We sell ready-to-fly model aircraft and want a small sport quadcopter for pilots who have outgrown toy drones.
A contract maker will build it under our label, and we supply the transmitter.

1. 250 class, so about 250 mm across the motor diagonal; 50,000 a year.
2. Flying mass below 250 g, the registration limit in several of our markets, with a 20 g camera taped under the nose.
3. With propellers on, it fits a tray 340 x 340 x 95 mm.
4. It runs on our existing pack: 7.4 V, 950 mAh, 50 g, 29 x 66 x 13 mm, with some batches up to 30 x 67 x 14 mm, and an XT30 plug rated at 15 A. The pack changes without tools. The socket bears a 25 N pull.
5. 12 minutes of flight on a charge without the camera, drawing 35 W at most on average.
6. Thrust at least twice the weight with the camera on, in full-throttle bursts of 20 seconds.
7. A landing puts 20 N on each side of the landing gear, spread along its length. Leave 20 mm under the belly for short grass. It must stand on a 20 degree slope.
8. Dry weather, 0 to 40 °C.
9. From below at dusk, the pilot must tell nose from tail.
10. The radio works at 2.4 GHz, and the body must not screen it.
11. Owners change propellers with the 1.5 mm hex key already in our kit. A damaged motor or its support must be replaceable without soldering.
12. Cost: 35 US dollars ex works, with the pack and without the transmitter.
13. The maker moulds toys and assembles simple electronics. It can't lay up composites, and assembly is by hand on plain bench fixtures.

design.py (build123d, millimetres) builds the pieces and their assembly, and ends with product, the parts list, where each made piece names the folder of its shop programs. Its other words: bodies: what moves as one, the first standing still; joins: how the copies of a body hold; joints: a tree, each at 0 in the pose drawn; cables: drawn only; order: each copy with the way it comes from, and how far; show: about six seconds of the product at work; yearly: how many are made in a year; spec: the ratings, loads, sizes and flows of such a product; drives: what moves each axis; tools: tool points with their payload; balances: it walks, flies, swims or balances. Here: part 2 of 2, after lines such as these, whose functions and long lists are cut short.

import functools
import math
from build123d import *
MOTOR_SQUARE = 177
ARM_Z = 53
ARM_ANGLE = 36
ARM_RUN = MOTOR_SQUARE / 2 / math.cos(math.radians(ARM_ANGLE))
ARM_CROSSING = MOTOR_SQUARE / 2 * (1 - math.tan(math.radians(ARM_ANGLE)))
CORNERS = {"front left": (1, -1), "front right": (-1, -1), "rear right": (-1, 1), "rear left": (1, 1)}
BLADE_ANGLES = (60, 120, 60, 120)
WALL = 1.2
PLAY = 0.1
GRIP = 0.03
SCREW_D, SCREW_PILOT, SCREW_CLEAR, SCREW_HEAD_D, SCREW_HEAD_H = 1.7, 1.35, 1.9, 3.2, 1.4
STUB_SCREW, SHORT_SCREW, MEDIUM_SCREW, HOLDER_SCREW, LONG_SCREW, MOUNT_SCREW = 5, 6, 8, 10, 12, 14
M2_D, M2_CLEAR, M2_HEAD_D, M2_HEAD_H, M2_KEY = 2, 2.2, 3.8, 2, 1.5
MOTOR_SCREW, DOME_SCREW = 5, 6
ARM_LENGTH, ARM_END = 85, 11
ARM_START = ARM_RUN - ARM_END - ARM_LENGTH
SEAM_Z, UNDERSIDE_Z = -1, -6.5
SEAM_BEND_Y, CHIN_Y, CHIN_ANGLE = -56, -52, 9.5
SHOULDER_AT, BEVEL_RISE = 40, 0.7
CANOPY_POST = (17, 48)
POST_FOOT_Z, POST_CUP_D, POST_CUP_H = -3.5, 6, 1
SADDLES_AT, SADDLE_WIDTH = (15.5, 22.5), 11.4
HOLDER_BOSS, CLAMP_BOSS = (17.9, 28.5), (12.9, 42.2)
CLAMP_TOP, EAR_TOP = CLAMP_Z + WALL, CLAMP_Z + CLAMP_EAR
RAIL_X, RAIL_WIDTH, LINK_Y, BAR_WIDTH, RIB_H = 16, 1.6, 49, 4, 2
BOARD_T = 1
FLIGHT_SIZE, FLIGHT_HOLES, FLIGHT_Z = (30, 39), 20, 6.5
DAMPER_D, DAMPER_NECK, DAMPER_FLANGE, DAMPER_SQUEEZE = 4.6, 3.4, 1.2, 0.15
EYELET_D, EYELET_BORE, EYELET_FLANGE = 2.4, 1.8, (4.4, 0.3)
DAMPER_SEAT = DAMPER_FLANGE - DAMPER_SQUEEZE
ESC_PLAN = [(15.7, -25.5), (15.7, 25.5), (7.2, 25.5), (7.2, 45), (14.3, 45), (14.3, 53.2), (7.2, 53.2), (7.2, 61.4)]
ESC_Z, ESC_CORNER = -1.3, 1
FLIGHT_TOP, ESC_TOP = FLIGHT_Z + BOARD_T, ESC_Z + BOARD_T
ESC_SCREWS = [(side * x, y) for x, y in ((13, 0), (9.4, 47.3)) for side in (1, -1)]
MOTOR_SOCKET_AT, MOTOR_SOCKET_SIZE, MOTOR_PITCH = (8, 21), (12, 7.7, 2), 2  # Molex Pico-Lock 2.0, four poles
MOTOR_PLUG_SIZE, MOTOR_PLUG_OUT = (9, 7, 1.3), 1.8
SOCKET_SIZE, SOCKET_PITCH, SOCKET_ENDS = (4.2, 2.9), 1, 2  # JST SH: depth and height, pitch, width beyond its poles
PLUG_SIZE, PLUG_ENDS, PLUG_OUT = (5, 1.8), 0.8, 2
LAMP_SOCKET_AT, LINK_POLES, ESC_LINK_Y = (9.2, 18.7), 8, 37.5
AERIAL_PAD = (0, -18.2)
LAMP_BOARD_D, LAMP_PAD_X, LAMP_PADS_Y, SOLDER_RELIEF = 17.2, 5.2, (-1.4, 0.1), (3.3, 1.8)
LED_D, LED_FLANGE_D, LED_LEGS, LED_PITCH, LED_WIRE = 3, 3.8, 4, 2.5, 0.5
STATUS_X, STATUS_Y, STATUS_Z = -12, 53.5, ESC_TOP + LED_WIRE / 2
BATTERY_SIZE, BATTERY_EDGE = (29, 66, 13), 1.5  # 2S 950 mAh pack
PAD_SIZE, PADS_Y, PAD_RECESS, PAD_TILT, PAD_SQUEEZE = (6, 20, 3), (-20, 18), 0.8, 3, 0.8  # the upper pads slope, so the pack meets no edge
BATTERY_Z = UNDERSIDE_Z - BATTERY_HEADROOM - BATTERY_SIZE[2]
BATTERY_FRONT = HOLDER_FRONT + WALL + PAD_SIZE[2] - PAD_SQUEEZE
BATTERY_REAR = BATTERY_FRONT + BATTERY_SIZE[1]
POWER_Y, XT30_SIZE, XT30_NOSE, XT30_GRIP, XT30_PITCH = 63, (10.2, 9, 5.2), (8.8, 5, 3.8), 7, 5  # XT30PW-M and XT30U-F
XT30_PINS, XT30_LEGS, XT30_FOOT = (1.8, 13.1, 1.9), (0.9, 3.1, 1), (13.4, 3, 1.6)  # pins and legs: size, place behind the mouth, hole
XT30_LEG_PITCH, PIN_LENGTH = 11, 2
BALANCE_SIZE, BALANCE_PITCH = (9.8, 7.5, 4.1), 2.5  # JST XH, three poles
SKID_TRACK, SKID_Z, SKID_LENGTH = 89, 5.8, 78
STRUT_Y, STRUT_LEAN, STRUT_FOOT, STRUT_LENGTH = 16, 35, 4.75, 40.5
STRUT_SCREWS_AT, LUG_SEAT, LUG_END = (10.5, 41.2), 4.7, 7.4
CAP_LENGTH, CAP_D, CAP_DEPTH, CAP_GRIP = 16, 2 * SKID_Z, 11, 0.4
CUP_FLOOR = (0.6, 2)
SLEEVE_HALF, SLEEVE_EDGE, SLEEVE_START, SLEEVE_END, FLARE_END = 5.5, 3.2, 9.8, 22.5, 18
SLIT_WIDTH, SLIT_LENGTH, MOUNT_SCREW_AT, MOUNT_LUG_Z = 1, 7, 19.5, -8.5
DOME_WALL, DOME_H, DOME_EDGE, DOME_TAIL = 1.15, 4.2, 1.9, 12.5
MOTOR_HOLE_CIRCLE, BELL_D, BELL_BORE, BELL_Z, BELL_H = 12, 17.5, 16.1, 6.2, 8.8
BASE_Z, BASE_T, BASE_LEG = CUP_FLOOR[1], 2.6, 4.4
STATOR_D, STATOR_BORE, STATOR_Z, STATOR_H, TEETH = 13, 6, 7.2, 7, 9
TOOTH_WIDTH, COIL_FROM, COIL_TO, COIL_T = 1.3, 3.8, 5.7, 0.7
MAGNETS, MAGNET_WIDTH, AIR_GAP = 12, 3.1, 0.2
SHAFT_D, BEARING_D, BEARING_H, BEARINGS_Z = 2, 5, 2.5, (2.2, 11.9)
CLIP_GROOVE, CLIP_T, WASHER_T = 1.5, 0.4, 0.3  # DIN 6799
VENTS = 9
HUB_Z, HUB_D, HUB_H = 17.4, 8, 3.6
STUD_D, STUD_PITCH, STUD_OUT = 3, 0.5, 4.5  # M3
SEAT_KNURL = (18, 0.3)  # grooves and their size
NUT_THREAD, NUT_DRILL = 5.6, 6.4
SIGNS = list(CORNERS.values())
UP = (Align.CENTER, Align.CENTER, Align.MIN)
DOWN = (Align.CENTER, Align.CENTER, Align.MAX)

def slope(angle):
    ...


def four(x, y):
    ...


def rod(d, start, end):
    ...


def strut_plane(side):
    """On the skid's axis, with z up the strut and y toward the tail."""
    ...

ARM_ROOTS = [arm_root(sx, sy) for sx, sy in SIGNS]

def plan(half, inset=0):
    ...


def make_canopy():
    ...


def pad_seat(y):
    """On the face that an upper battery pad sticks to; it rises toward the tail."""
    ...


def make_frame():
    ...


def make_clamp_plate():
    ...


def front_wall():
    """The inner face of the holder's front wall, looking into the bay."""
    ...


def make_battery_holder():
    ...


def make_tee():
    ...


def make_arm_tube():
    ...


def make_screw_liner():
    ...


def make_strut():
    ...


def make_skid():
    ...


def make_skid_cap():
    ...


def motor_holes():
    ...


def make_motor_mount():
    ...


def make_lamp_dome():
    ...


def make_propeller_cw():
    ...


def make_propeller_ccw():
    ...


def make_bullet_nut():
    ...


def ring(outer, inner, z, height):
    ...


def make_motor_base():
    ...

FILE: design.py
def make_motor_stator():
    with BuildPart() as stator:
        with BuildSketch(Plane.XY.offset(STATOR_Z)):
            Circle(STATOR_D / 2)
            Circle(STATOR_D / 2 - 0.5, mode=Mode.SUBTRACT)
            with PolarLocations(STATOR_D / 2, TEETH, 180 / TEETH):
                Rectangle(2, 1, mode=Mode.SUBTRACT)
            with PolarLocations(STATOR_D / 4, TEETH):
                Rectangle(STATOR_D / 2 - 0.5, TOOTH_WIDTH)
            Circle(COIL_FROM - 0.2)
            Circle(STATOR_BORE / 2, mode=Mode.SUBTRACT)
        extrude(amount=STATOR_H)
    return stator.part


def make_motor_winding():
    with BuildPart() as coil:
        with BuildSketch(Plane.YZ.offset(COIL_FROM)):
            with Locations((0, STATOR_Z + STATOR_H / 2)):
                RectangleRounded(TOOTH_WIDTH + 2 * COIL_T, STATOR_H + 2 * COIL_T, 1)
                Rectangle(TOOTH_WIDTH, STATOR_H, mode=Mode.SUBTRACT)
        extrude(amount=COIL_TO - COIL_FROM)
    with BuildPart() as winding:
        with PolarLocations(0, TEETH):
            add(coil.part)
        add(ring(2 * COIL_TO - 0.6, 2 * COIL_FROM + 0.4, STATOR_Z - COIL_T - 0.3, 0.5))
    return winding.part


def make_bearing_outer():
    with BuildPart() as outer:
        add(ring(BEARING_D, (BEARING_D + SHAFT_D) / 2 + PLAY, 0, BEARING_H))
    return outer.part


def make_bearing_inner():
    with BuildPart() as inner:
        add(ring((BEARING_D + SHAFT_D) / 2, SHAFT_D, 0, BEARING_H))
    return inner.part


def make_motor_ring():
    with BuildPart() as can:
        add(ring(BELL_D, BELL_BORE, BELL_Z, BELL_H))
    return can.part


def make_motor_magnet():
    with BuildPart() as magnet:
        with BuildSketch(Plane.XY.offset(STATOR_Z)):
            Circle(BELL_BORE / 2)
            with Locations((STATOR_D / 2 + AIR_GAP, 0)):
                Rectangle(BELL_D, MAGNET_WIDTH, align=(Align.MIN, Align.CENTER), mode=Mode.INTERSECT)
        extrude(amount=STATOR_H)
    return magnet.part


def make_motor_cap():
    rim, bearing_top = BELL_Z + BELL_H, BEARINGS_Z[1] + BEARING_H
    with BuildPart() as cap:
        with BuildSketch(Plane.XZ):
            Polygon((SHAFT_D / 2, bearing_top), (1.6, bearing_top), (2.4, rim + 0.6), (BELL_BORE / 2 - 0.6, rim + 0.2), (BELL_BORE / 2 - 0.6, rim - 0.7), (BELL_BORE / 2, rim - 0.7), (BELL_BORE / 2, rim),
                    (BELL_D / 2, rim), (BELL_D / 2, rim + 0.7), (BELL_D / 2 - 0.5, rim + 1.1), (HUB_D / 2, HUB_Z - 0.7), (HUB_D / 2 - 0.3, HUB_Z), (SHAFT_D / 2, HUB_Z), align=None)
        revolve(axis=Axis.Z)
        with BuildSketch(Plane.XY.offset(rim - 1)):
            with PolarLocations(5.9, VENTS):
                Trapezoid(3, 2.6, 75, rotation=90)
        extrude(amount=5, mode=Mode.SUBTRACT)
        with PolarLocations(BELL_D / 2 - 1, VENTS):
            with Locations((0, 0, rim + 0.4)):
                Box(3, 2.4, 2, align=UP, mode=Mode.SUBTRACT)
        with Locations((0, 0, HUB_Z)):
            Cylinder(STUD_D / 2, HUB_H + STUD_OUT, align=UP)
            # the knurled seat drives the propeller; should it slip, it winds its nut tight
            with PolarLocations(HUB_D / 2, SEAT_KNURL[0]):
                Box(HUB_D - STUD_D - 1, SEAT_KNURL[1], SEAT_KNURL[1], rotation=(45, 0, 0), mode=Mode.SUBTRACT)
    return cap.part


def make_motor_shaft():
    groove_top = BEARINGS_Z[0] - WASHER_T
    with BuildPart() as shaft:
        add(rod(SHAFT_D, (0, 0, groove_top - 1), (0, 0, HUB_Z)))
        add(ring(SHAFT_D + 1, CLIP_GROOVE, groove_top - CLIP_T - 0.05, CLIP_T + 0.05), mode=Mode.SUBTRACT)
    return shaft.part


def make_motor_washer():
    with BuildPart() as washer:
        add(ring(3.2, SHAFT_D, BEARINGS_Z[0] - WASHER_T, WASHER_T))
    return washer.part


def make_motor_clip():
    with BuildPart() as clip:
        add(ring(4, CLIP_GROOVE, BEARINGS_Z[0] - WASHER_T - CLIP_T, CLIP_T))
        Box(4, CLIP_GROOVE - 0.2, 10, align=(Align.MIN, Align.CENTER, Align.MIN), mode=Mode.SUBTRACT)
    return clip.part


# ---- Boards, plugs and battery

def make_flight_board():
    with BuildPart() as board:
        with BuildSketch():
            RectangleRounded(*FLIGHT_SIZE, 2)
            with GridLocations(FLIGHT_HOLES, FLIGHT_HOLES, 2, 2):
                Circle(DAMPER_NECK / 2, mode=Mode.SUBTRACT)
        extrude(amount=BOARD_T)
    return board.part


def esc_holes():
    """Place and size of the holes for the screws, and for the pins and legs of the power socket."""
    pins = [((side * pitch / 2, POWER_Y - behind), hole) for pitch, (_, behind, hole) in ((XT30_PITCH, XT30_PINS), (XT30_LEG_PITCH, XT30_LEGS)) for side in (1, -1)]
    return [*((at, SCREW_CLEAR) for at in ESC_SCREWS), *pins]


def esc_outline():
    with BuildSketch() as outline:
        add(plan(ESC_PLAN))
        fillet(outline.vertices(), ESC_CORNER)
    return outline.sketch


def make_speed_controller():
    with BuildPart() as board:
        with BuildSketch():
            add(esc_outline())
            for at, size in esc_holes():
                with Locations(at):
                    Circle(size / 2, mode=Mode.SUBTRACT)
        extrude(amount=BOARD_T)
    return board.part


def make_lamp_board():
    with BuildPart() as board:
        with BuildSketch():
            Circle(LAMP_BOARD_D / 2)
            with Locations(*motor_holes()):
                Circle(M2_CLEAR / 2, mode=Mode.SUBTRACT)
        extrude(amount=BOARD_T)
    return board.part


def make_battery_pad():
    with BuildPart() as pad:
        with BuildSketch():
            RectangleRounded(*PAD_SIZE[:2], 1)
        extrude(amount=PAD_SIZE[2])
    return pad.part


def make_damper():
    with BuildPart() as damper:
        add(ring(DAMPER_D, EYELET_D, -DAMPER_FLANGE, BOARD_T + 2 * DAMPER_FLANGE))
        add(ring(DAMPER_D + 1, DAMPER_NECK, 0, BOARD_T), mode=Mode.SUBTRACT)
    return damper.part


def make_eyelet():
    """The screw clamps this sleeve, whose length sets the damper's squeeze."""
    with BuildPart() as eyelet:
        add(ring(EYELET_D, EYELET_BORE, -DAMPER_SEAT, BOARD_T + 2 * DAMPER_SEAT))
        add(ring(EYELET_FLANGE[0], EYELET_BORE, BOARD_T + DAMPER_SEAT, EYELET_FLANGE[1]))
    return eyelet.part


def plug_body(size, out, z, play):
    """A plug's body, with the rib that keys it; the socket's mouth is at y = 0 and faces +y."""
    width, length, height = size
    with BuildPart() as part:
        with Locations((0, out - length / 2, z)):
            Box(width + play, length, height + play)
            with Locations((width / 4, 0, height / 2)):
                Box(0.5 + play, length, 0.3 + play)
    return part.part


def make_motor_socket():
    with BuildPart() as socket:
        Box(*MOTOR_SOCKET_SIZE, align=(Align.CENTER, Align.MAX, Align.MIN))
        add(plug_body(MOTOR_PLUG_SIZE, MOTOR_PLUG_OUT, MOTOR_SOCKET_SIZE[2] / 2, -GRIP), mode=Mode.SUBTRACT)
    return socket.part


def make_motor_plug():
    width, _, height = MOTOR_SOCKET_SIZE
    with BuildPart() as plug:
        add(plug_body(MOTOR_PLUG_SIZE, MOTOR_PLUG_OUT, height / 2, 0))
        with Locations((0, 0, height / 2)):
            Box(width, MOTOR_PLUG_OUT, height - 2 * PLAY, align=(Align.CENTER, Align.MIN, Align.CENTER))
    return plug.part


def signal_plug_body(poles, play):
    return plug_body((poles * SOCKET_PITCH + PLUG_ENDS, *PLUG_SIZE), PLUG_OUT, SOCKET_SIZE[1] / 2, play)


def make_signal_socket(poles=2):
    with BuildPart() as socket:
        Box(poles * SOCKET_PITCH + SOCKET_ENDS, *SOCKET_SIZE, align=(Align.CENTER, Align.MAX, Align.MIN))
        add(signal_plug_body(poles, -GRIP), mode=Mode.SUBTRACT)
    return socket.part


def make_signal_plug(poles=2):
    with BuildPart() as plug:
        add(signal_plug_body(poles, 0))
        with Locations((0, PLUG_OUT, SOCKET_SIZE[1] / 2)):
            Box(poles * SOCKET_PITCH + SOCKET_ENDS, 0.8, PLUG_SIZE[1] + 0.6, align=(Align.CENTER, Align.MAX, Align.CENTER))
    return plug.part


def keyed_bar(width, length, height):
    """An XT30 section, bevelled on one side, from y = 0 toward -y."""
    with BuildPart() as part:
        with BuildSketch(Plane.XZ) as section:
            Rectangle(width, height)
            chamfer(section.vertices().group_by(Axis.X)[-1], height / 4)
        extrude(amount=length)
    return part.part


def make_power_socket():
    """It lies flat against the board, held by its two bent pins and by two soldered legs near its mouth."""
    (pin_d, pins_behind, _), (leg_d, legs_behind, _), bottom = XT30_PINS, XT30_LEGS, -XT30_SIZE[2] / 2
    with BuildPart() as socket:
        add(keyed_bar(*XT30_SIZE))
        with Locations((0, -legs_behind, bottom)):
            Box(*XT30_FOOT, align=UP)
        add(keyed_bar(XT30_NOSE[0] - GRIP, XT30_NOSE[1], XT30_NOSE[2] - GRIP), mode=Mode.SUBTRACT)
        with GridLocations(XT30_PITCH, 0, 2, 1):
            add(rod(pin_d - PLAY, (0, -XT30_SIZE[1], 0), (0, -pins_behind, 0)))
            add(rod(pin_d, (0, -pins_behind, pin_d / 2), (0, -pins_behind, bottom - PIN_LENGTH)))
        with GridLocations(XT30_LEG_PITCH, 0, 2, 1):
            add(rod(leg_d, (0, -legs_behind, bottom), (0, -legs_behind, bottom - PIN_LENGTH)))
    return socket.part


def make_power_plug():
    with BuildPart() as plug:
        add(keyed_bar(*XT30_NOSE))
        with Locations((0, XT30_GRIP, 0)):
            add(keyed_bar(XT30_SIZE[0], XT30_GRIP, XT30_SIZE[2]))
    return plug.part


def make_balance_plug():
    width, length, height = BALANCE_SIZE
    with BuildPart() as plug:
        Box(width, length, height, align=(Align.CENTER, Align.MIN, Align.CENTER))
        with GridLocations(2 * BALANCE_PITCH, 0, 2, 1):
            with Locations((0, length / 2 + 1, height / 2)):
                Box(0.8, length - 2, 1.2)
        with GridLocations(BALANCE_PITCH, 0, 3, 1):
            with Locations((0, length, 0)):
                Box(1, 6, 1, mode=Mode.SUBTRACT)
    return plug.part


def make_battery():
    with BuildPart() as battery:
        Box(*BATTERY_SIZE, align=(Align.CENTER, Align.MIN, Align.MIN))
        fillet(battery.edges(), BATTERY_EDGE)
    return battery.part


def make_status_lamp():
    with BuildPart() as lamp:
        Cylinder(LED_D / 2, 5.16, align=UP)
        fillet(lamp.edges().sort_by(Axis.Z)[-1], LED_D / 2 - 0.05)
        Cylinder(LED_FLANGE_D / 2, 1, align=UP)
        with GridLocations(LED_PITCH, 0, 2, 1):
            Box(LED_WIRE, LED_WIRE, LED_LEGS, align=DOWN)
    return lamp.part


# ---- Screws

def make_tapping_screw(length):
    with BuildPart() as screw:
        with BuildSketch(Plane.XZ):
            Polygon((0, -length), (0.15, -length), (SCREW_D / 2, 0.8 * SCREW_D - length), (SCREW_D / 2, 0), (SCREW_HEAD_D / 2, 0), (SCREW_HEAD_D / 2, 0.8), (1.1, SCREW_HEAD_H), (0, SCREW_HEAD_H), align=None)
        revolve(axis=Axis.Z)
        with BuildSketch(Plane.XY.offset(SCREW_HEAD_H)):
            Rectangle(1.8, 0.4)
            Rectangle(0.4, 1.8)
        extrude(amount=-0.7, mode=Mode.SUBTRACT)
    return screw.part


def make_socket_screw(length):
    with BuildPart() as screw:
        Cylinder(M2_HEAD_D / 2, M2_HEAD_H, align=UP)
        Cylinder(M2_D / 2, length, align=DOWN)
        chamfer([screw.edges().sort_by(Axis.Z)[0], screw.edges().sort_by(Axis.Z)[-1]], 0.2)
        with BuildSketch(Plane.XY.offset(M2_HEAD_H)):
            RegularPolygon(M2_KEY / 2, 6, major_radius=False)
        extrude(amount=-1.1, mode=Mode.SUBTRACT)
    return screw.part


# ---- Where the copies stand

BODY = Location((0, 0, ARM_Z))
STATIONS = [BODY * root * Location((ARM_RUN, 0, 0), (0, 0, 180)) for root in ARM_ROOTS]
ROTORS = [Location((sx * MOTOR_SQUARE / 2, sy * MOTOR_SQUARE / 2, ARM_Z), (0, 0, angle)) for (sx, sy), angle in zip(SIGNS, BLADE_ANGLES)]
CLOCKWISE, ANTICLOCKWISE = ROTORS[::2], ROTORS[1::2]
LEGS = [BODY * strut_plane(side).location for side in (1, -1)]
BOARD_SCREWS = four(FLIGHT_HOLES / 2, FLIGHT_HOLES / 2)
MOTOR_SOCKETS = [BODY * Location((x, y, ESC_TOP), (0, 0, 180 * (y < 0))) for x, y in four(*MOTOR_SOCKET_AT)]
LAMP_SOCKETS = [BODY * Location((x, y, FLIGHT_TOP), (0, 0, 180 * (y < 0))) for x, y in four(*LAMP_SOCKET_AT)]
LINK_SOCKETS = [BODY * Location((0, ESC_LINK_Y, ESC_TOP)), BODY * Location((0, LAMP_SOCKET_AT[1], FLIGHT_TOP))]
PADS = [*(pad_seat(y) * Location((0, 0, -PAD_SIZE[2])) for y in PADS_Y), front_wall().location]
POWER_Z = ESC_Z - XT30_SIZE[2] / 2
POWER = BODY * Location((0, POWER_Y, POWER_Z), (0, 180, 0))
BALANCE_Y, LEADS_X, LEADS_Z = BATTERY_REAR + 15, 10, BATTERY_Z + BATTERY_SIZE[2] / 2
HEAD_DOWN = (180, 0, 0)

# ---- Wires
PHASE_WIRE, THIN_WIRE, BATTERY_WIRE, BALANCE_WIRE = 1.1, 0.6, 1.7, 0.9  # 24, 30, 20 and 28 AWG
BEND = 3.05
WIRE_LANE = 2.3


def wire(d, colour, corners):
    """A wire through these corners, each rounded to three diameters."""
    points = [Vector(p) + Vector(0, 0, ARM_Z) for p in corners]
    ways = [(b - a).normalized() for a, b in zip(points, points[1:])]
    through = [(points[0], ways[0])]
    for corner, into, out in zip(points[1:], ways, ways[1:]):
        run = BEND * d * slope(into.get_angle(out) / 2)
        through += [(corner - into * run, into), (corner + out * run, out)]
    through.append((points[-1], ways[-1]))
    return {"d": d, "finish": f"{colour} rubber", "through": [["frame", [round(v, 2) for v in p], [round(v, 3) for v in way]] for p, way in through]}


def corner_wires(sx, sy):
    """All the wires of one arm, laid out for the rear left corner and mirrored."""
    c, s = math.cos(math.radians(ARM_ANGLE)), math.sin(math.radians(ARM_ANGLE))
    on_arm = lambda along, t, z: (along * c - t * s, ARM_CROSSING + along * s + t * c, z)
    at_motor = lambda x, t, z: on_arm(ARM_RUN - x, t, z)
    in_line = lambda x, t, z: on_arm((x + t * s) / c, t, z)
    hand, motor_y, motor_z = sx * sy, MOTOR_SOCKET_AT[1] + MOTOR_PLUG_OUT, ESC_TOP + MOTOR_SOCKET_SIZE[2] / 2
    lamp_y, lamp_z = LAMP_SOCKET_AT[1] + PLUG_OUT, FLIGHT_TOP + SOCKET_SIZE[1] / 2
    wires = []
    # the phases, either side of the liner, to the first three poles of the motor's plug
    for k, colour in zip((-1, 0, 1), ("red", "yellow", "black")[::hand]):
        pole_x, lane, start = MOTOR_SOCKET_AT[0] + (hand / 2 - k) * MOTOR_PITCH, (k * WIRE_LANE, 1.1) if k else (WIRE_LANE - 0.3, 2.4), k * (PHASE_WIRE + PLAY)
        wires.append((PHASE_WIRE, colour, [at_motor(4.8, start, BELL_Z + 0.2), at_motor(4.8, start, 2.9), at_motor(ARM_END, start, 2.3 if k else 2.8), at_motor(MOUNT_SCREW_AT - 3, *lane), at_motor(SLEEVE_END + 3, *lane),
                                           on_arm(SHOULDER_AT, k * WIRE_LANE, motor_z), in_line(pole_x, k * WIRE_LANE, motor_z), (pole_x, motor_y, motor_z)]))
    # the lamp's pair, up in a slack bow to the flight board
    for k, colour, pad_y in zip((1, -1), ("red", "black"), LAMP_PADS_Y):
        lane, pad = -k * hand, (LAMP_PAD_X, hand * pad_y)
        pin_x, top = LAMP_SOCKET_AT[0] - lane * SOCKET_PITCH / 2, (lane * WIRE_LANE / 2, 2.2)
        wires.append((THIN_WIRE, colour, [at_motor(*pad, CUP_FLOOR[0] - BOARD_T), at_motor(*pad, -2.8), at_motor(ARM_END - 1, 1.2 * lane, -1.6), at_motor(MOUNT_SCREW_AT - 3, 2 * lane, -1.2), at_motor(SLEEVE_END + 3, 2 * lane, -1.2),
                                          on_arm(SHOULDER_AT, top[0], -1.2), on_arm(SADDLES_AT[1], *top), on_arm(ARM_START - 3, *top), (pin_x, lamp_y + 9 + lane, lamp_z + 1.5), (pin_x, lamp_y + 2.5, lamp_z), (pin_x, lamp_y, lamp_z)]))
    return [wire(d, colour, [(sx * x, sy * y, z) for x, y, z in corners]) for d, colour, corners in wires]


def body_wires():
    wires = [wire(THIN_WIRE, "grey", [(*AERIAL_PAD, FLIGHT_TOP), (*AERIAL_PAD, FLIGHT_TOP + 2), (0, 10 - LINK_Y, FLIGHT_TOP + 2), (0, -LINK_Y, CLAMP_TOP + THIN_WIRE / 2)])]
    # the link between the boards lies in a loop, which leaves the dampers free
    low, high, loop_y = ESC_TOP + SOCKET_SIZE[1] / 2, FLIGHT_TOP + SOCKET_SIZE[1] / 2, ESC_LINK_Y + PLUG_OUT + 5
    for k, colour in enumerate(("red", "black", *["white"] * (LINK_POLES - 2))):
        x = ((LINK_POLES - 1) / 2 - k) * SOCKET_PITCH
        wires.append(wire(THIN_WIRE, colour, [(x, ESC_LINK_Y + PLUG_OUT, low), (x, loop_y, low), (x, loop_y, high), (x, LAMP_SOCKET_AT[1] + PLUG_OUT, high)]))
    # the pack's leads pass either side of the latch's tab
    plug_y = POWER_Y + XT30_GRIP
    for k, colour in ((1, "red"), (-1, "black")):
        x, start_x = k * XT30_PITCH / 2, LEADS_X + k * (BATTERY_WIRE + PLAY)
        wires.append(wire(BATTERY_WIRE, colour, [(start_x, BATTERY_REAR, LEADS_Z), (start_x, BALANCE_Y + 3, LEADS_Z), (x, plug_y - 3, LEADS_Z), (x, plug_y + 6, LEADS_Z), (x, plug_y + 6, POWER_Z), (x, plug_y, POWER_Z)]))
    for k, colour in ((1, "red"), (0, "white"), (-1, "black")):
        x = k * BALANCE_PITCH - LEADS_X
        wires.append(wire(BALANCE_WIRE, colour, [(x, BATTERY_REAR, LEADS_Z), (x, BALANCE_Y, LEADS_Z)]))
    return wires


if __name__ == "__main__":
    arm_tube, motor_mount, lamp_dome, lamp_board = make_arm_tube(), make_motor_mount(), make_lamp_dome(), make_lamp_board()
    motor_base, motor_stator, motor_winding, motor_ring, motor_magnet = make_motor_base(), make_motor_stator(), make_motor_winding(), make_motor_ring(), make_motor_magnet()
    motor_cap, motor_shaft, motor_washer, motor_clip = make_motor_cap(), make_motor_shaft(), make_motor_washer(), make_motor_clip()
    bearing_outer, bearing_inner = make_bearing_outer(), make_bearing_inner()
    propeller_cw, propeller_ccw, bullet_nut = make_propeller_cw(), make_propeller_ccw(), make_bullet_nut()
    strut, tee, skid, skid_cap = make_strut(), make_tee(), make_skid(), make_skid_cap()
    screw_liner, battery_pad, motor_socket, motor_plug = make_screw_liner(), make_battery_pad(), make_motor_socket(), make_motor_plug()
    damper, eyelet = make_damper(), make_eyelet()
    signal_socket, signal_plug, link_socket, link_plug = make_signal_socket(), make_signal_plug(), make_signal_socket(LINK_POLES), make_signal_plug(LINK_POLES)
    stub_screw, short_screw, medium_screw, holder_screw, long_screw, mount_screw = map(make_tapping_screw, (STUB_SCREW, SHORT_SCREW, MEDIUM_SCREW, HOLDER_SCREW, LONG_SCREW, MOUNT_SCREW))
    motor_screw, dome_screw = map(make_socket_screw, (MOTOR_SCREW, DOME_SCREW))
    lamp_z, hub, nut = CUP_FLOOR[0] - BOARD_T, Location((0, 0, HUB_Z)), Location((0, 0, HUB_Z + HUB_H))
    assembly = Compound(children=[
        BODY * make_frame(),  # Frame-1
        BODY * make_canopy(),  # Canopy-1
        BODY * make_clamp_plate(),  # Clamp plate-1
        BODY * make_battery_holder(),  # Battery holder-1
        *[at * Location((ARM_END, 0, 0)) * arm_tube for at in STATIONS],  # Arm tube
        *[at * Location((MOUNT_SCREW_AT, 0, 0)) * screw_liner for at in STATIONS],  # Screw liner
        *[at * motor_mount for at in STATIONS],  # Motor mount
        *[at * lamp_dome for at in STATIONS[:2]],  # Green dome
        *[at * lamp_dome for at in STATIONS[2:]],  # Red dome
        *[at * Location((0, 0, lamp_z + BOARD_T), HEAD_DOWN) * lamp_board for at in STATIONS],  # Lamp board
        *[at * motor_base for at in STATIONS],  # Motor base
        *[at * motor_stator for at in STATIONS],  # Motor stator
        *[at * motor_winding for at in STATIONS],  # Motor winding
        *[at * Location((0, 0, z)) * bearing_outer for at in STATIONS for z in BEARINGS_Z],  # Bearing outer ring
        *[at * Location((0, 0, z)) * bearing_inner for at in ROTORS for z in BEARINGS_Z],  # Bearing inner ring
        *[at * motor_shaft for at in ROTORS],  # Motor shaft
        *[at * motor_washer for at in ROTORS],  # Motor washer
        *[at * motor_clip for at in ROTORS],  # Motor clip
        *[at * motor_ring for at in ROTORS],  # Motor ring
        *[at * Rotation(0, 0, k * 360 / MAGNETS) * motor_magnet for at in ROTORS for k in range(MAGNETS)],  # Motor magnet
        *[at * motor_cap for at in CLOCKWISE],  # Motor cap CW
        *[at * motor_cap for at in ANTICLOCKWISE],  # Motor cap CCW
        *[at * hub * propeller_cw for at in CLOCKWISE],  # Propeller CW
        *[at * hub * propeller_ccw for at in ANTICLOCKWISE],  # Propeller CCW
        *[at * nut * bullet_nut for at in CLOCKWISE],  # Bullet nut LH
        *[at * nut * bullet_nut for at in ANTICLOCKWISE],  # Bullet nut RH
        *[at * Location((0, 0, STRUT_FOOT), (0, -90, 0)) * strut for at in LEGS],  # Strut
        *[at * tee for at in LEGS],  # Tee
        *[at * Location((0, -STRUT_Y - SKID_LENGTH / 2, 0), (0, 0, 90)) * skid for at in LEGS],  # Skid
        *[at * Location((0, way * (SKID_LENGTH / 2 - CAP_DEPTH) - STRUT_Y, 0), (-90 * way, 0, 0)) * skid_cap for at in LEGS for way in (-1, 1)],  # Skid cap
        BODY * Location((0, 0, ESC_Z)) * make_speed_controller(),  # Speed controller-1
        *[BODY * at * battery_pad for at in PADS],  # Battery pad
        *[at * motor_socket for at in MOTOR_SOCKETS],  # Motor socket
        *[at * motor_plug for at in MOTOR_SOCKETS],  # Motor plug
        BODY * Location((0, 0, FLIGHT_Z)) * make_flight_board(),  # Flight board-1
        *[BODY * Location((x, y, FLIGHT_Z)) * damper for x, y in BOARD_SCREWS],  # Damper
        *[BODY * Location((x, y, FLIGHT_Z)) * eyelet for x, y in BOARD_SCREWS],  # Eyelet
        *[at * signal_socket for at in LAMP_SOCKETS],  # Signal socket
        *[at * signal_plug for at in LAMP_SOCKETS],  # Signal plug
        *[at * link_socket for at in LINK_SOCKETS],  # Link socket
        *[at * link_plug for at in LINK_SOCKETS],  # Link plug
        BODY * Location((STATUS_X, STATUS_Y, STATUS_Z), (-90, 0, 0)) * make_status_lamp(),  # Status lamp-1
        POWER * make_power_socket(),  # Power socket-1
        POWER * make_power_plug(),  # Power plug-1
        BODY * Location((0, BATTERY_FRONT, BATTERY_Z)) * make_battery(),  # Battery-1
        BODY * Location((-LEADS_X, BALANCE_Y, LEADS_Z)) * make_balance_plug(),  # Balance plug-1
        *[at * Location((x, y, lamp_z), HEAD_DOWN) * motor_screw for at in STATIONS for x, y in motor_holes()[:2]],  # Motor screw
        *[at * Location((x, y, lamp_z - DOME_WALL), HEAD_DOWN) * dome_screw for at in STATIONS for x, y in motor_holes()[2:]],  # Dome screw
        *[at * Location((MOUNT_SCREW_AT, 0, SLEEVE_HALF + PLAY)) * mount_screw for at in STATIONS],  # Mount screw
        *[BODY * Location((x, y, EAR_TOP)) * holder_screw for x, y in four(*HOLDER_BOSS)],  # Holder screw
        *[BODY * Location((x, y, EAR_TOP)) * short_screw for x, y in four(*CLAMP_BOSS)],  # Clamp screw
        *[BODY * Location((x, y, ESC_TOP)) * stub_screw for x, y in ESC_SCREWS],  # Controller screw
        *[BODY * Location((x, y, FLIGHT_TOP + DAMPER_SEAT + EYELET_FLANGE[1])) * medium_screw for x, y in BOARD_SCREWS],  # Board screw
        *[BODY * Location((x, y, POST_FOOT_Z - WALL), HEAD_DOWN) * short_screw for x, y in four(*CANOPY_POST)],  # Canopy screw
        *[at * Location((0, -LUG_SEAT, z), (90, 0, 0)) * long_screw for at in LEGS for z in STRUT_SCREWS_AT],  # Strut screw
    ])


def copies(name, k, each=1):
    """The copies of a piece that belong to corner or side k, counted from 0."""
    return [f"{name}-{k * each + n + 1}" for n in range(each)]


def every(name, count):
    return copies(name, 0, count)


def handed(name, k, hands=("CW", "CCW")):
    return f"{name} {hands[k % 2]}-{k // 2 + 1}"


def dome(k):
    return f"{('Green', 'Red')[k // 2]} dome-{k % 2 + 1}"


def stator_parts(k):
    return [*copies("Motor base", k), *copies("Motor stator", k), *copies("Motor winding", k), *copies("Bearing outer ring", k, 2)]


def rotor_parts(k):
    return [handed("Motor cap", k), *copies("Motor shaft", k), *copies("Motor ring", k), *copies("Motor magnet", k, MAGNETS), *copies("Bearing inner ring", k, 2), *copies("Motor washer", k), *copies("Motor clip", k)]


def put(names, way, travel):
    return {"put": names, "from": [round(v, 4) for v in way], "travel": travel}


def arm_steps(k):
    """The wires are drawn through the tube, past its liner, before their crimped contacts go into the plugs."""
    return [{"put": copies("Motor mount", k)}, put(stator_parts(k) + rotor_parts(k), ABOVE, 20), put(copies("Lamp board", k), BELOW, 15), put(copies("Motor screw", k, 2), BELOW, 15),
            put([dome(k)], BELOW, 15), put(copies("Dome screw", k, 2), BELOW, 15),
            {"group": f"tube {k + 1}", "steps": [{"put": copies("Arm tube", k)}, put(copies("Screw liner", k), ABOVE, 15)]},
            put([f"@tube {k + 1}"], Plane(STATIONS[k]).x_dir, 20), put(copies("Mount screw", k), ABOVE, 20)]


def leg_steps(k):
    front_cap, rear_cap = copies("Skid cap", k, 2)
    return [{"put": copies("Tee", k)}, put(copies("Skid", k), AHEAD, 70), put([front_cap], AHEAD, 20), put([rear_cap], BEHIND, 20),
            put(copies("Strut", k), Plane(LEGS[k]).z_dir, 20), put(copies("Strut screw", k, 2)[:1], AHEAD, 20)]


def motor_part(material, finish, grams, **more):
    return {"bought": "brushless outrunner motor 1307, 3100 KV, 7.4 V, 5 A", "material": material, "finish": finish, "grams": grams, **more}


def m3(male, z0, z1, left):
    return [{"male": male, "d": STUD_D, "pitch": STUD_PITCH, "left": left, "from": [0, 0, z0], "to": [0, 0, z1]}]


ABOVE, BELOW, AHEAD, BEHIND = (0, 0, 1), (0, 0, -1), (0, -1, 0), (0, 1, 0)
STUD = (HUB_Z + HUB_H - 0.5, HUB_Z + HUB_H + STUD_OUT)
TUBE = {"material": "phenolic laminate", "finish": "#1d1d1f plastic"}
PACK = "LiPo battery 2S 7.4 V 950 mAh 20C with balance lead"
ON_CONTROLLER = ["Power socket-1", *every("Motor socket", 4), "Link socket-1", "Status lamp-1"]
ON_FLIGHT_BOARD = [*every("Signal socket", 4), "Link socket-2"]

product = {
    "name": "Brushless sport quadcopter, 250 class",
    "yearly": 50000,
    "pieces": {
        "Frame": {"folder": "frame", "material": "PA6-GF30", "finish": "white plastic"},
        "Canopy": {"folder": "canopy", "material": "ABS", "finish": "white plastic"},
        "Clamp plate": {"folder": "clamp_plate", "material": "PA6-GF30", "finish": "black plastic"},
        "Battery holder": {"folder": "battery_holder", "material": "PA6-GF30", "finish": "black plastic"},
        "Arm tube": {"folder": "arm_tube", **TUBE},
        "Screw liner": {"folder": "screw_liner", "material": "brass C260", "finish": "brass"},
        "Motor mount": {"folder": "motor_mount", "material": "PA6-GF30", "finish": "black plastic"},
        "Green dome": {"folder": "lamp_dome", "material": "PC", "finish": "#14d21e plastic"},
        "Red dome": {"folder": "lamp_dome", "material": "PC", "finish": "#e60f14 plastic"},
        "Lamp board": {"folder": "lamp_board", "material": "FR4"},
        "Propeller CW": {"folder": "propeller_cw", "material": "PA6", "finish": "#2a2a2c plastic"},
        "Propeller CCW": {"folder": "propeller_ccw", "material": "PA6", "finish": "#2a2a2c plastic"},
        "Bullet nut LH": {"folder": "bullet_nut_lh", "material": "aluminium 6061-T6", "finish": "#1e1e20 anodised", "threads": m3(False, 0, NUT_THREAD, True)},
        "Bullet nut RH": {"folder": "bullet_nut_rh", "material": "aluminium 6061-T6", "finish": "#1e1e20 anodised", "threads": m3(False, 0, NUT_THREAD, False)},
        "Strut": {"folder": "strut", **TUBE},
        "Tee": {"folder": "tee", "material": "PA6-GF30", "finish": "black plastic"},
        "Skid": {"folder": "skid", **TUBE},
        "Skid cap": {"folder": "skid_cap", "material": "TPE", "finish": "black rubber"},
        "Speed controller": {"folder": "speed_controller", "material": "FR4"},

        "Flight board": {"folder": "flight_board", "material": "FR4"},
        "Battery pad": {"folder": "battery_pad", "material": "foam", "finish": "black foam"},
        "Motor base": motor_part("aluminium", "#1e1e20 anodised", 1.2, threads=[{"male": False, "d": M2_D, "pitch": 0.4, "from": [x, y, BASE_Z], "to": [x, y, BASE_Z + BASE_T]} for x, y in motor_holes()]),
        "Motor stator": motor_part("electrical steel", "#3c6e3c paint", 2.9),
        "Motor winding": motor_part("copper", "copper", 1.4),
        "Bearing outer ring": motor_part("bearing steel", "steel", 0.12),
        "Bearing inner ring": motor_part("bearing steel", "steel", 0.08),
        "Motor shaft": motor_part("hardened steel", "steel", 0.4),
        "Motor washer": motor_part("brass", "brass", 0.01),
        "Motor clip": motor_part("spring steel", "blackened steel", 0.03),
        "Motor ring": motor_part("steel", "steel", 2.5),
        "Motor magnet": motor_part("neodymium", "nickel", 0.2),
        "Motor cap CW": motor_part("aluminium", "#1e1e20 anodised", 0.9, threads=m3(True, *STUD, True)),
        "Motor cap CCW": motor_part("aluminium", "#1e1e20 anodised", 0.9, threads=m3(True, *STUD, False)),
        "Motor socket": {"bought": "Molex Pico-Lock 2.0 socket 205338-0004, 6.5 A", "material": "PA6", "finish": "black plastic", "grams": 0.3},
        "Motor plug": {"bought": "Molex Pico-Lock 2.0 plug 205341-0204, 6.5 A", "material": "PA6", "finish": "#e8e2d0 plastic", "grams": 0.2},
        "Damper": {"bought": "silicone damping grommet M2 for flight boards", "material": "silicone", "finish": "#d06a1e rubber", "grams": 0.04},
        "Eyelet": {"bought": "flanged brass eyelet 2.4 x 1.8 x 3.1", "material": "brass", "finish": "brass", "grams": 0.08},
        "Signal socket": {"bought": "JST SH socket SM02B-SRSS-TB, 1 A", "material": "PA6", "finish": "#e8e2d0 plastic", "grams": 0.06},
        "Signal plug": {"bought": "JST SH plug SHR-02V-S-B, 1 A", "material": "PA6", "finish": "white plastic", "grams": 0.03},
        "Link socket": {"bought": "JST SH socket SM08B-SRSS-TB, 1 A", "material": "PA6", "finish": "#e8e2d0 plastic", "grams": 0.16},
        "Link plug": {"bought": "JST SH plug SHR-08V-S-B, 1 A", "material": "PA6", "finish": "white plastic", "grams": 0.1},
        "Status lamp": {"bought": "LED 3", "finish": "green plastic"},
        "Power socket": {"bought": "XT30PW-M male board connector, 15 A, 30 A peak", "material": "PA6", "finish": "#e6b414 plastic", "grams": 1.3},
        "Power plug": {"bought": "XT30 female connector, 15 A, 30 A peak", "material": "PA6", "finish": "#e6b414 plastic", "grams": 1},
        "Battery": {"bought": PACK, "finish": "#14358c plastic", "grams": 50},
        "Balance plug": {"bought": "JST XH plug XHP-3", "material": "PA6", "finish": "white plastic", "grams": 0.3},
        # the M2 screws carry a nylon locking patch, which isn't drawn
        "Motor screw": {"bought": f"ISO4762 M2x{MOTOR_SCREW}", "finish": "blackened steel"},
        "Dome screw": {"bought": f"ISO4762 M2x{DOME_SCREW}", "finish": "blackened steel"},
        **{f"{name} screw": {"bought": f"TAPPING {SCREW_D}x{length}", "finish": "blackened steel"}
           for name, length in (("Mount", MOUNT_SCREW), ("Holder", HOLDER_SCREW), ("Clamp", SHORT_SCREW), ("Controller", STUB_SCREW), ("Board", MEDIUM_SCREW), ("Canopy", SHORT_SCREW), ("Strut", LONG_SCREW))},
    },
    "bodies": {"frame": ["Frame-1"], **{f"{corner} rotor": [*rotor_parts(k), handed("Propeller", k), handed("Bullet nut", k, ("LH", "RH"))] for k, corner in enumerate(CORNERS)}},
    "joins": [
        *([f"Arm tube-{n}", holder, "clamp"] for n in range(1, 5) for holder in (f"Motor mount-{n}", "Clamp plate-1")),  # at the root the plate's arch presses the tube into the frame's saddles, named here as one pair
        *([f"Screw liner-{n}", f"Arm tube-{n}", "glue"] for n in range(1, 5)),
        *([pad, on, "glue"] for pad, on in zip(every("Battery pad", 3), ("Frame-1", "Frame-1", "Battery holder-1"))),
        *([part, "Speed controller-1", "solder"] for part in ON_CONTROLLER),
        *([part, "Flight board-1", "solder"] for part in ON_FLIGHT_BOARD),
        # plugs are held by their sprung contacts and pulled by hand
        *([f"{kind} plug-{n + 1}", f"{kind} socket-{n + 1}", "press"] for kind, count in (("Motor", 4), ("Signal", 4), ("Link", 2), ("Power", 1)) for n in range(count)),
        *([f"Skid-{n}", f"Tee-{n}", "glue"] for n in (1, 2)),
        *([cap, f"Skid-{k + 1}", "press"] for k in range(2) for cap in copies("Skid cap", k, 2)),
        ["Battery-1", "Battery holder-1", "snap"],  # the foam pads keep it down and back against the barb
    ],
    "joints": [{"name": corner, "type": "hinge", "on": "frame", "moves": f"{corner} rotor", "at": list(at.position), "axis": [0, 0, 1]} for corner, at in zip(CORNERS, ROTORS)],
    # 3100 rpm/V gives 3.1 mN m an ampere. Hover takes 7,200 rpm and 1.9 A; the flight board scales the throttle to 6 V at most, which is 12,300 rpm, 5 A and 1.5 N a rotor.
    "drives": [{"joint": corner, "by": [f"Motor base-{k + 1}", handed("Motor cap", k)], "rated": 0.01, "peak": 0.015, "speed": 74000, "brake": False} for k, corner in enumerate(CORNERS)],
    "tools": [{"on": "Frame-1", "at": [0, CHIN_Y, ARM_Z + UNDERSIDE_Z], "payload_kg": 0.02}],
    "balances": True,
    # Battery rail: 2S pack, 7.4 V, 19 A at 20C, by 20 AWG and the XT30 pair (15 A) to the speed controller; pulling the plug cuts all drives.
    #   A 2 milliohm shunt there reports the pack's current, and the flight board holds it to 15 A, which still gives 2.7 times the weight in thrust.
    #   Each of the four bridges has its own 7 A fuse and gate drivers, and feeds its motor (5 A peak, 4.1 A rms a phase) by a locking plug and three 24 AWG wires in the arm.
    #   A blocked rotor loses its back voltage and is switched off; a shorted bridge draws 15 A or more and opens its fuse.
    #   An eight-pole 30 AWG link takes the rail through a 0.5 A fuse to the flight board (120 mA), with four throttles, the current signal and the status lamp's line.
    #   The flight board switches the four lamp boards (17 mA each), each on a 30 AWG pair with a JST SH plug.
    # 3.3 V rails: a regulator on the flight board (50 mA) for controller, inertial sensor, status lamp and receiver, whose aerial is a quarter-wave wire with a free end;
    #   another on the speed controller (25 mA) for its four controllers and the current amplifier.
    # The pack has no protection board, as is usual for flight packs: the flight board reads its voltage through a divider. From 7.0 V all four arm lamps flash;
    #   from 6.6 V the craft sinks under power, and once it has landed the motors stop, the lamps go out and the controllers sleep.
    # The limits, that landing and the control of flight are firmware
    # The motors have no brake and no encoder: each controller compares the back voltage of the idle phase with the star point.
    "cables": [*(w for sx, sy in SIGNS for w in corner_wires(sx, sy)), *body_wires()],
    "order": [
        {"put": ["Frame-1"]},
        put(every("Battery pad", 2), BELOW, 10),
        {"group": "speed controller", "steps": [{"put": ["Speed controller-1"]}, put(ON_CONTROLLER[1:], ABOVE, 10), put(ON_CONTROLLER[:1], BELOW, 10)]},
        put(["@speed controller"], ABOVE, 20),
        put(every("Controller screw", 4), ABOVE, 20),
        # the frame lies on a 2 mm plate on the bench, where each arm stands level on its lens and its lug, with its root in the saddles and on the peg
        *(step for k, corner in enumerate(CORNERS) for step in ({"group": f"{corner} arm", "steps": arm_steps(k)}, put([f"@{corner} arm"], ABOVE, 30))),
        put(every("Motor plug", 4)[:2], AHEAD, 5.4),
        put(every("Motor plug", 4)[2:], BEHIND, 5.4),
        put(["Clamp plate-1"], ABOVE, 20),
        put(every("Clamp screw", 4), ABOVE, 25),
        {"group": "holder", "steps": [{"put": ["Battery holder-1"]}, put(["Battery pad-3"], BEHIND, 10)]},
        put(["@holder"], BELOW, 20),
        put(every("Holder screw", 4), ABOVE, 25),
        {"group": "flight board", "steps": [{"put": ["Flight board-1"]}, put(ON_FLIGHT_BOARD, ABOVE, 10), put(every("Damper", 4), ABOVE, 10), put(every("Eyelet", 4), ABOVE, 10)]},
        put(["@flight board"], ABOVE, 20),
        put(every("Board screw", 4), ABOVE, 20),
        put(every("Signal plug", 2), AHEAD, 6),
        put([*every("Signal plug", 4)[2:], *every("Link plug", 2)], BEHIND, 6),
        put(["Canopy-1"], ABOVE, 35),
        put(every("Canopy screw", 4), BELOW, 25),
        *(step for k, side in enumerate(("left", "right")) for step in (
            {"group": f"{side} leg", "steps": leg_steps(k)}, put([f"@{side} leg"], -Plane(LEGS[k]).z_dir, 15), put(copies("Strut screw", k, 2)[1:], AHEAD, 15))),
        put([handed("Propeller", k) for k in range(4)], ABOVE, 15),
        put([handed("Bullet nut", k, ("LH", "RH")) for k in range(4)], ABOVE, 15),
        put(["Battery-1"], BEHIND, 80),
        put(["Power plug-1", "Balance plug-1"], BEHIND, 15),  # both come on the pack's own leads
    ],
    "show": [
        {"light": True, "seconds": 0.5},
        {"move": {corner: 720 * (-1) ** (k + 1) for k, corner in enumerate(CORNERS)}, "seconds": 2},
        {"move": {corner: 3600 * (-1) ** (k + 1) for k, corner in enumerate(CORNERS)}, "seconds": 3.5, "steady": True},
    ],
    "spec": {"grams": 205, "size": [None, None, 83], "volts": 7.4, "watts": 35, "run_hours": 0.2, "loads": [
        {"on": "Motor mount-1", "newtons": 1.5, "way": list(ABOVE)},  # full thrust, on each arm alike
        {"on": "Skid-1", "newtons": 20, "way": list(ABOVE)},
        {"on": "Power socket-1", "newtons": 25, "way": list(BEHIND)},  # pulling the plug
    ]},
}
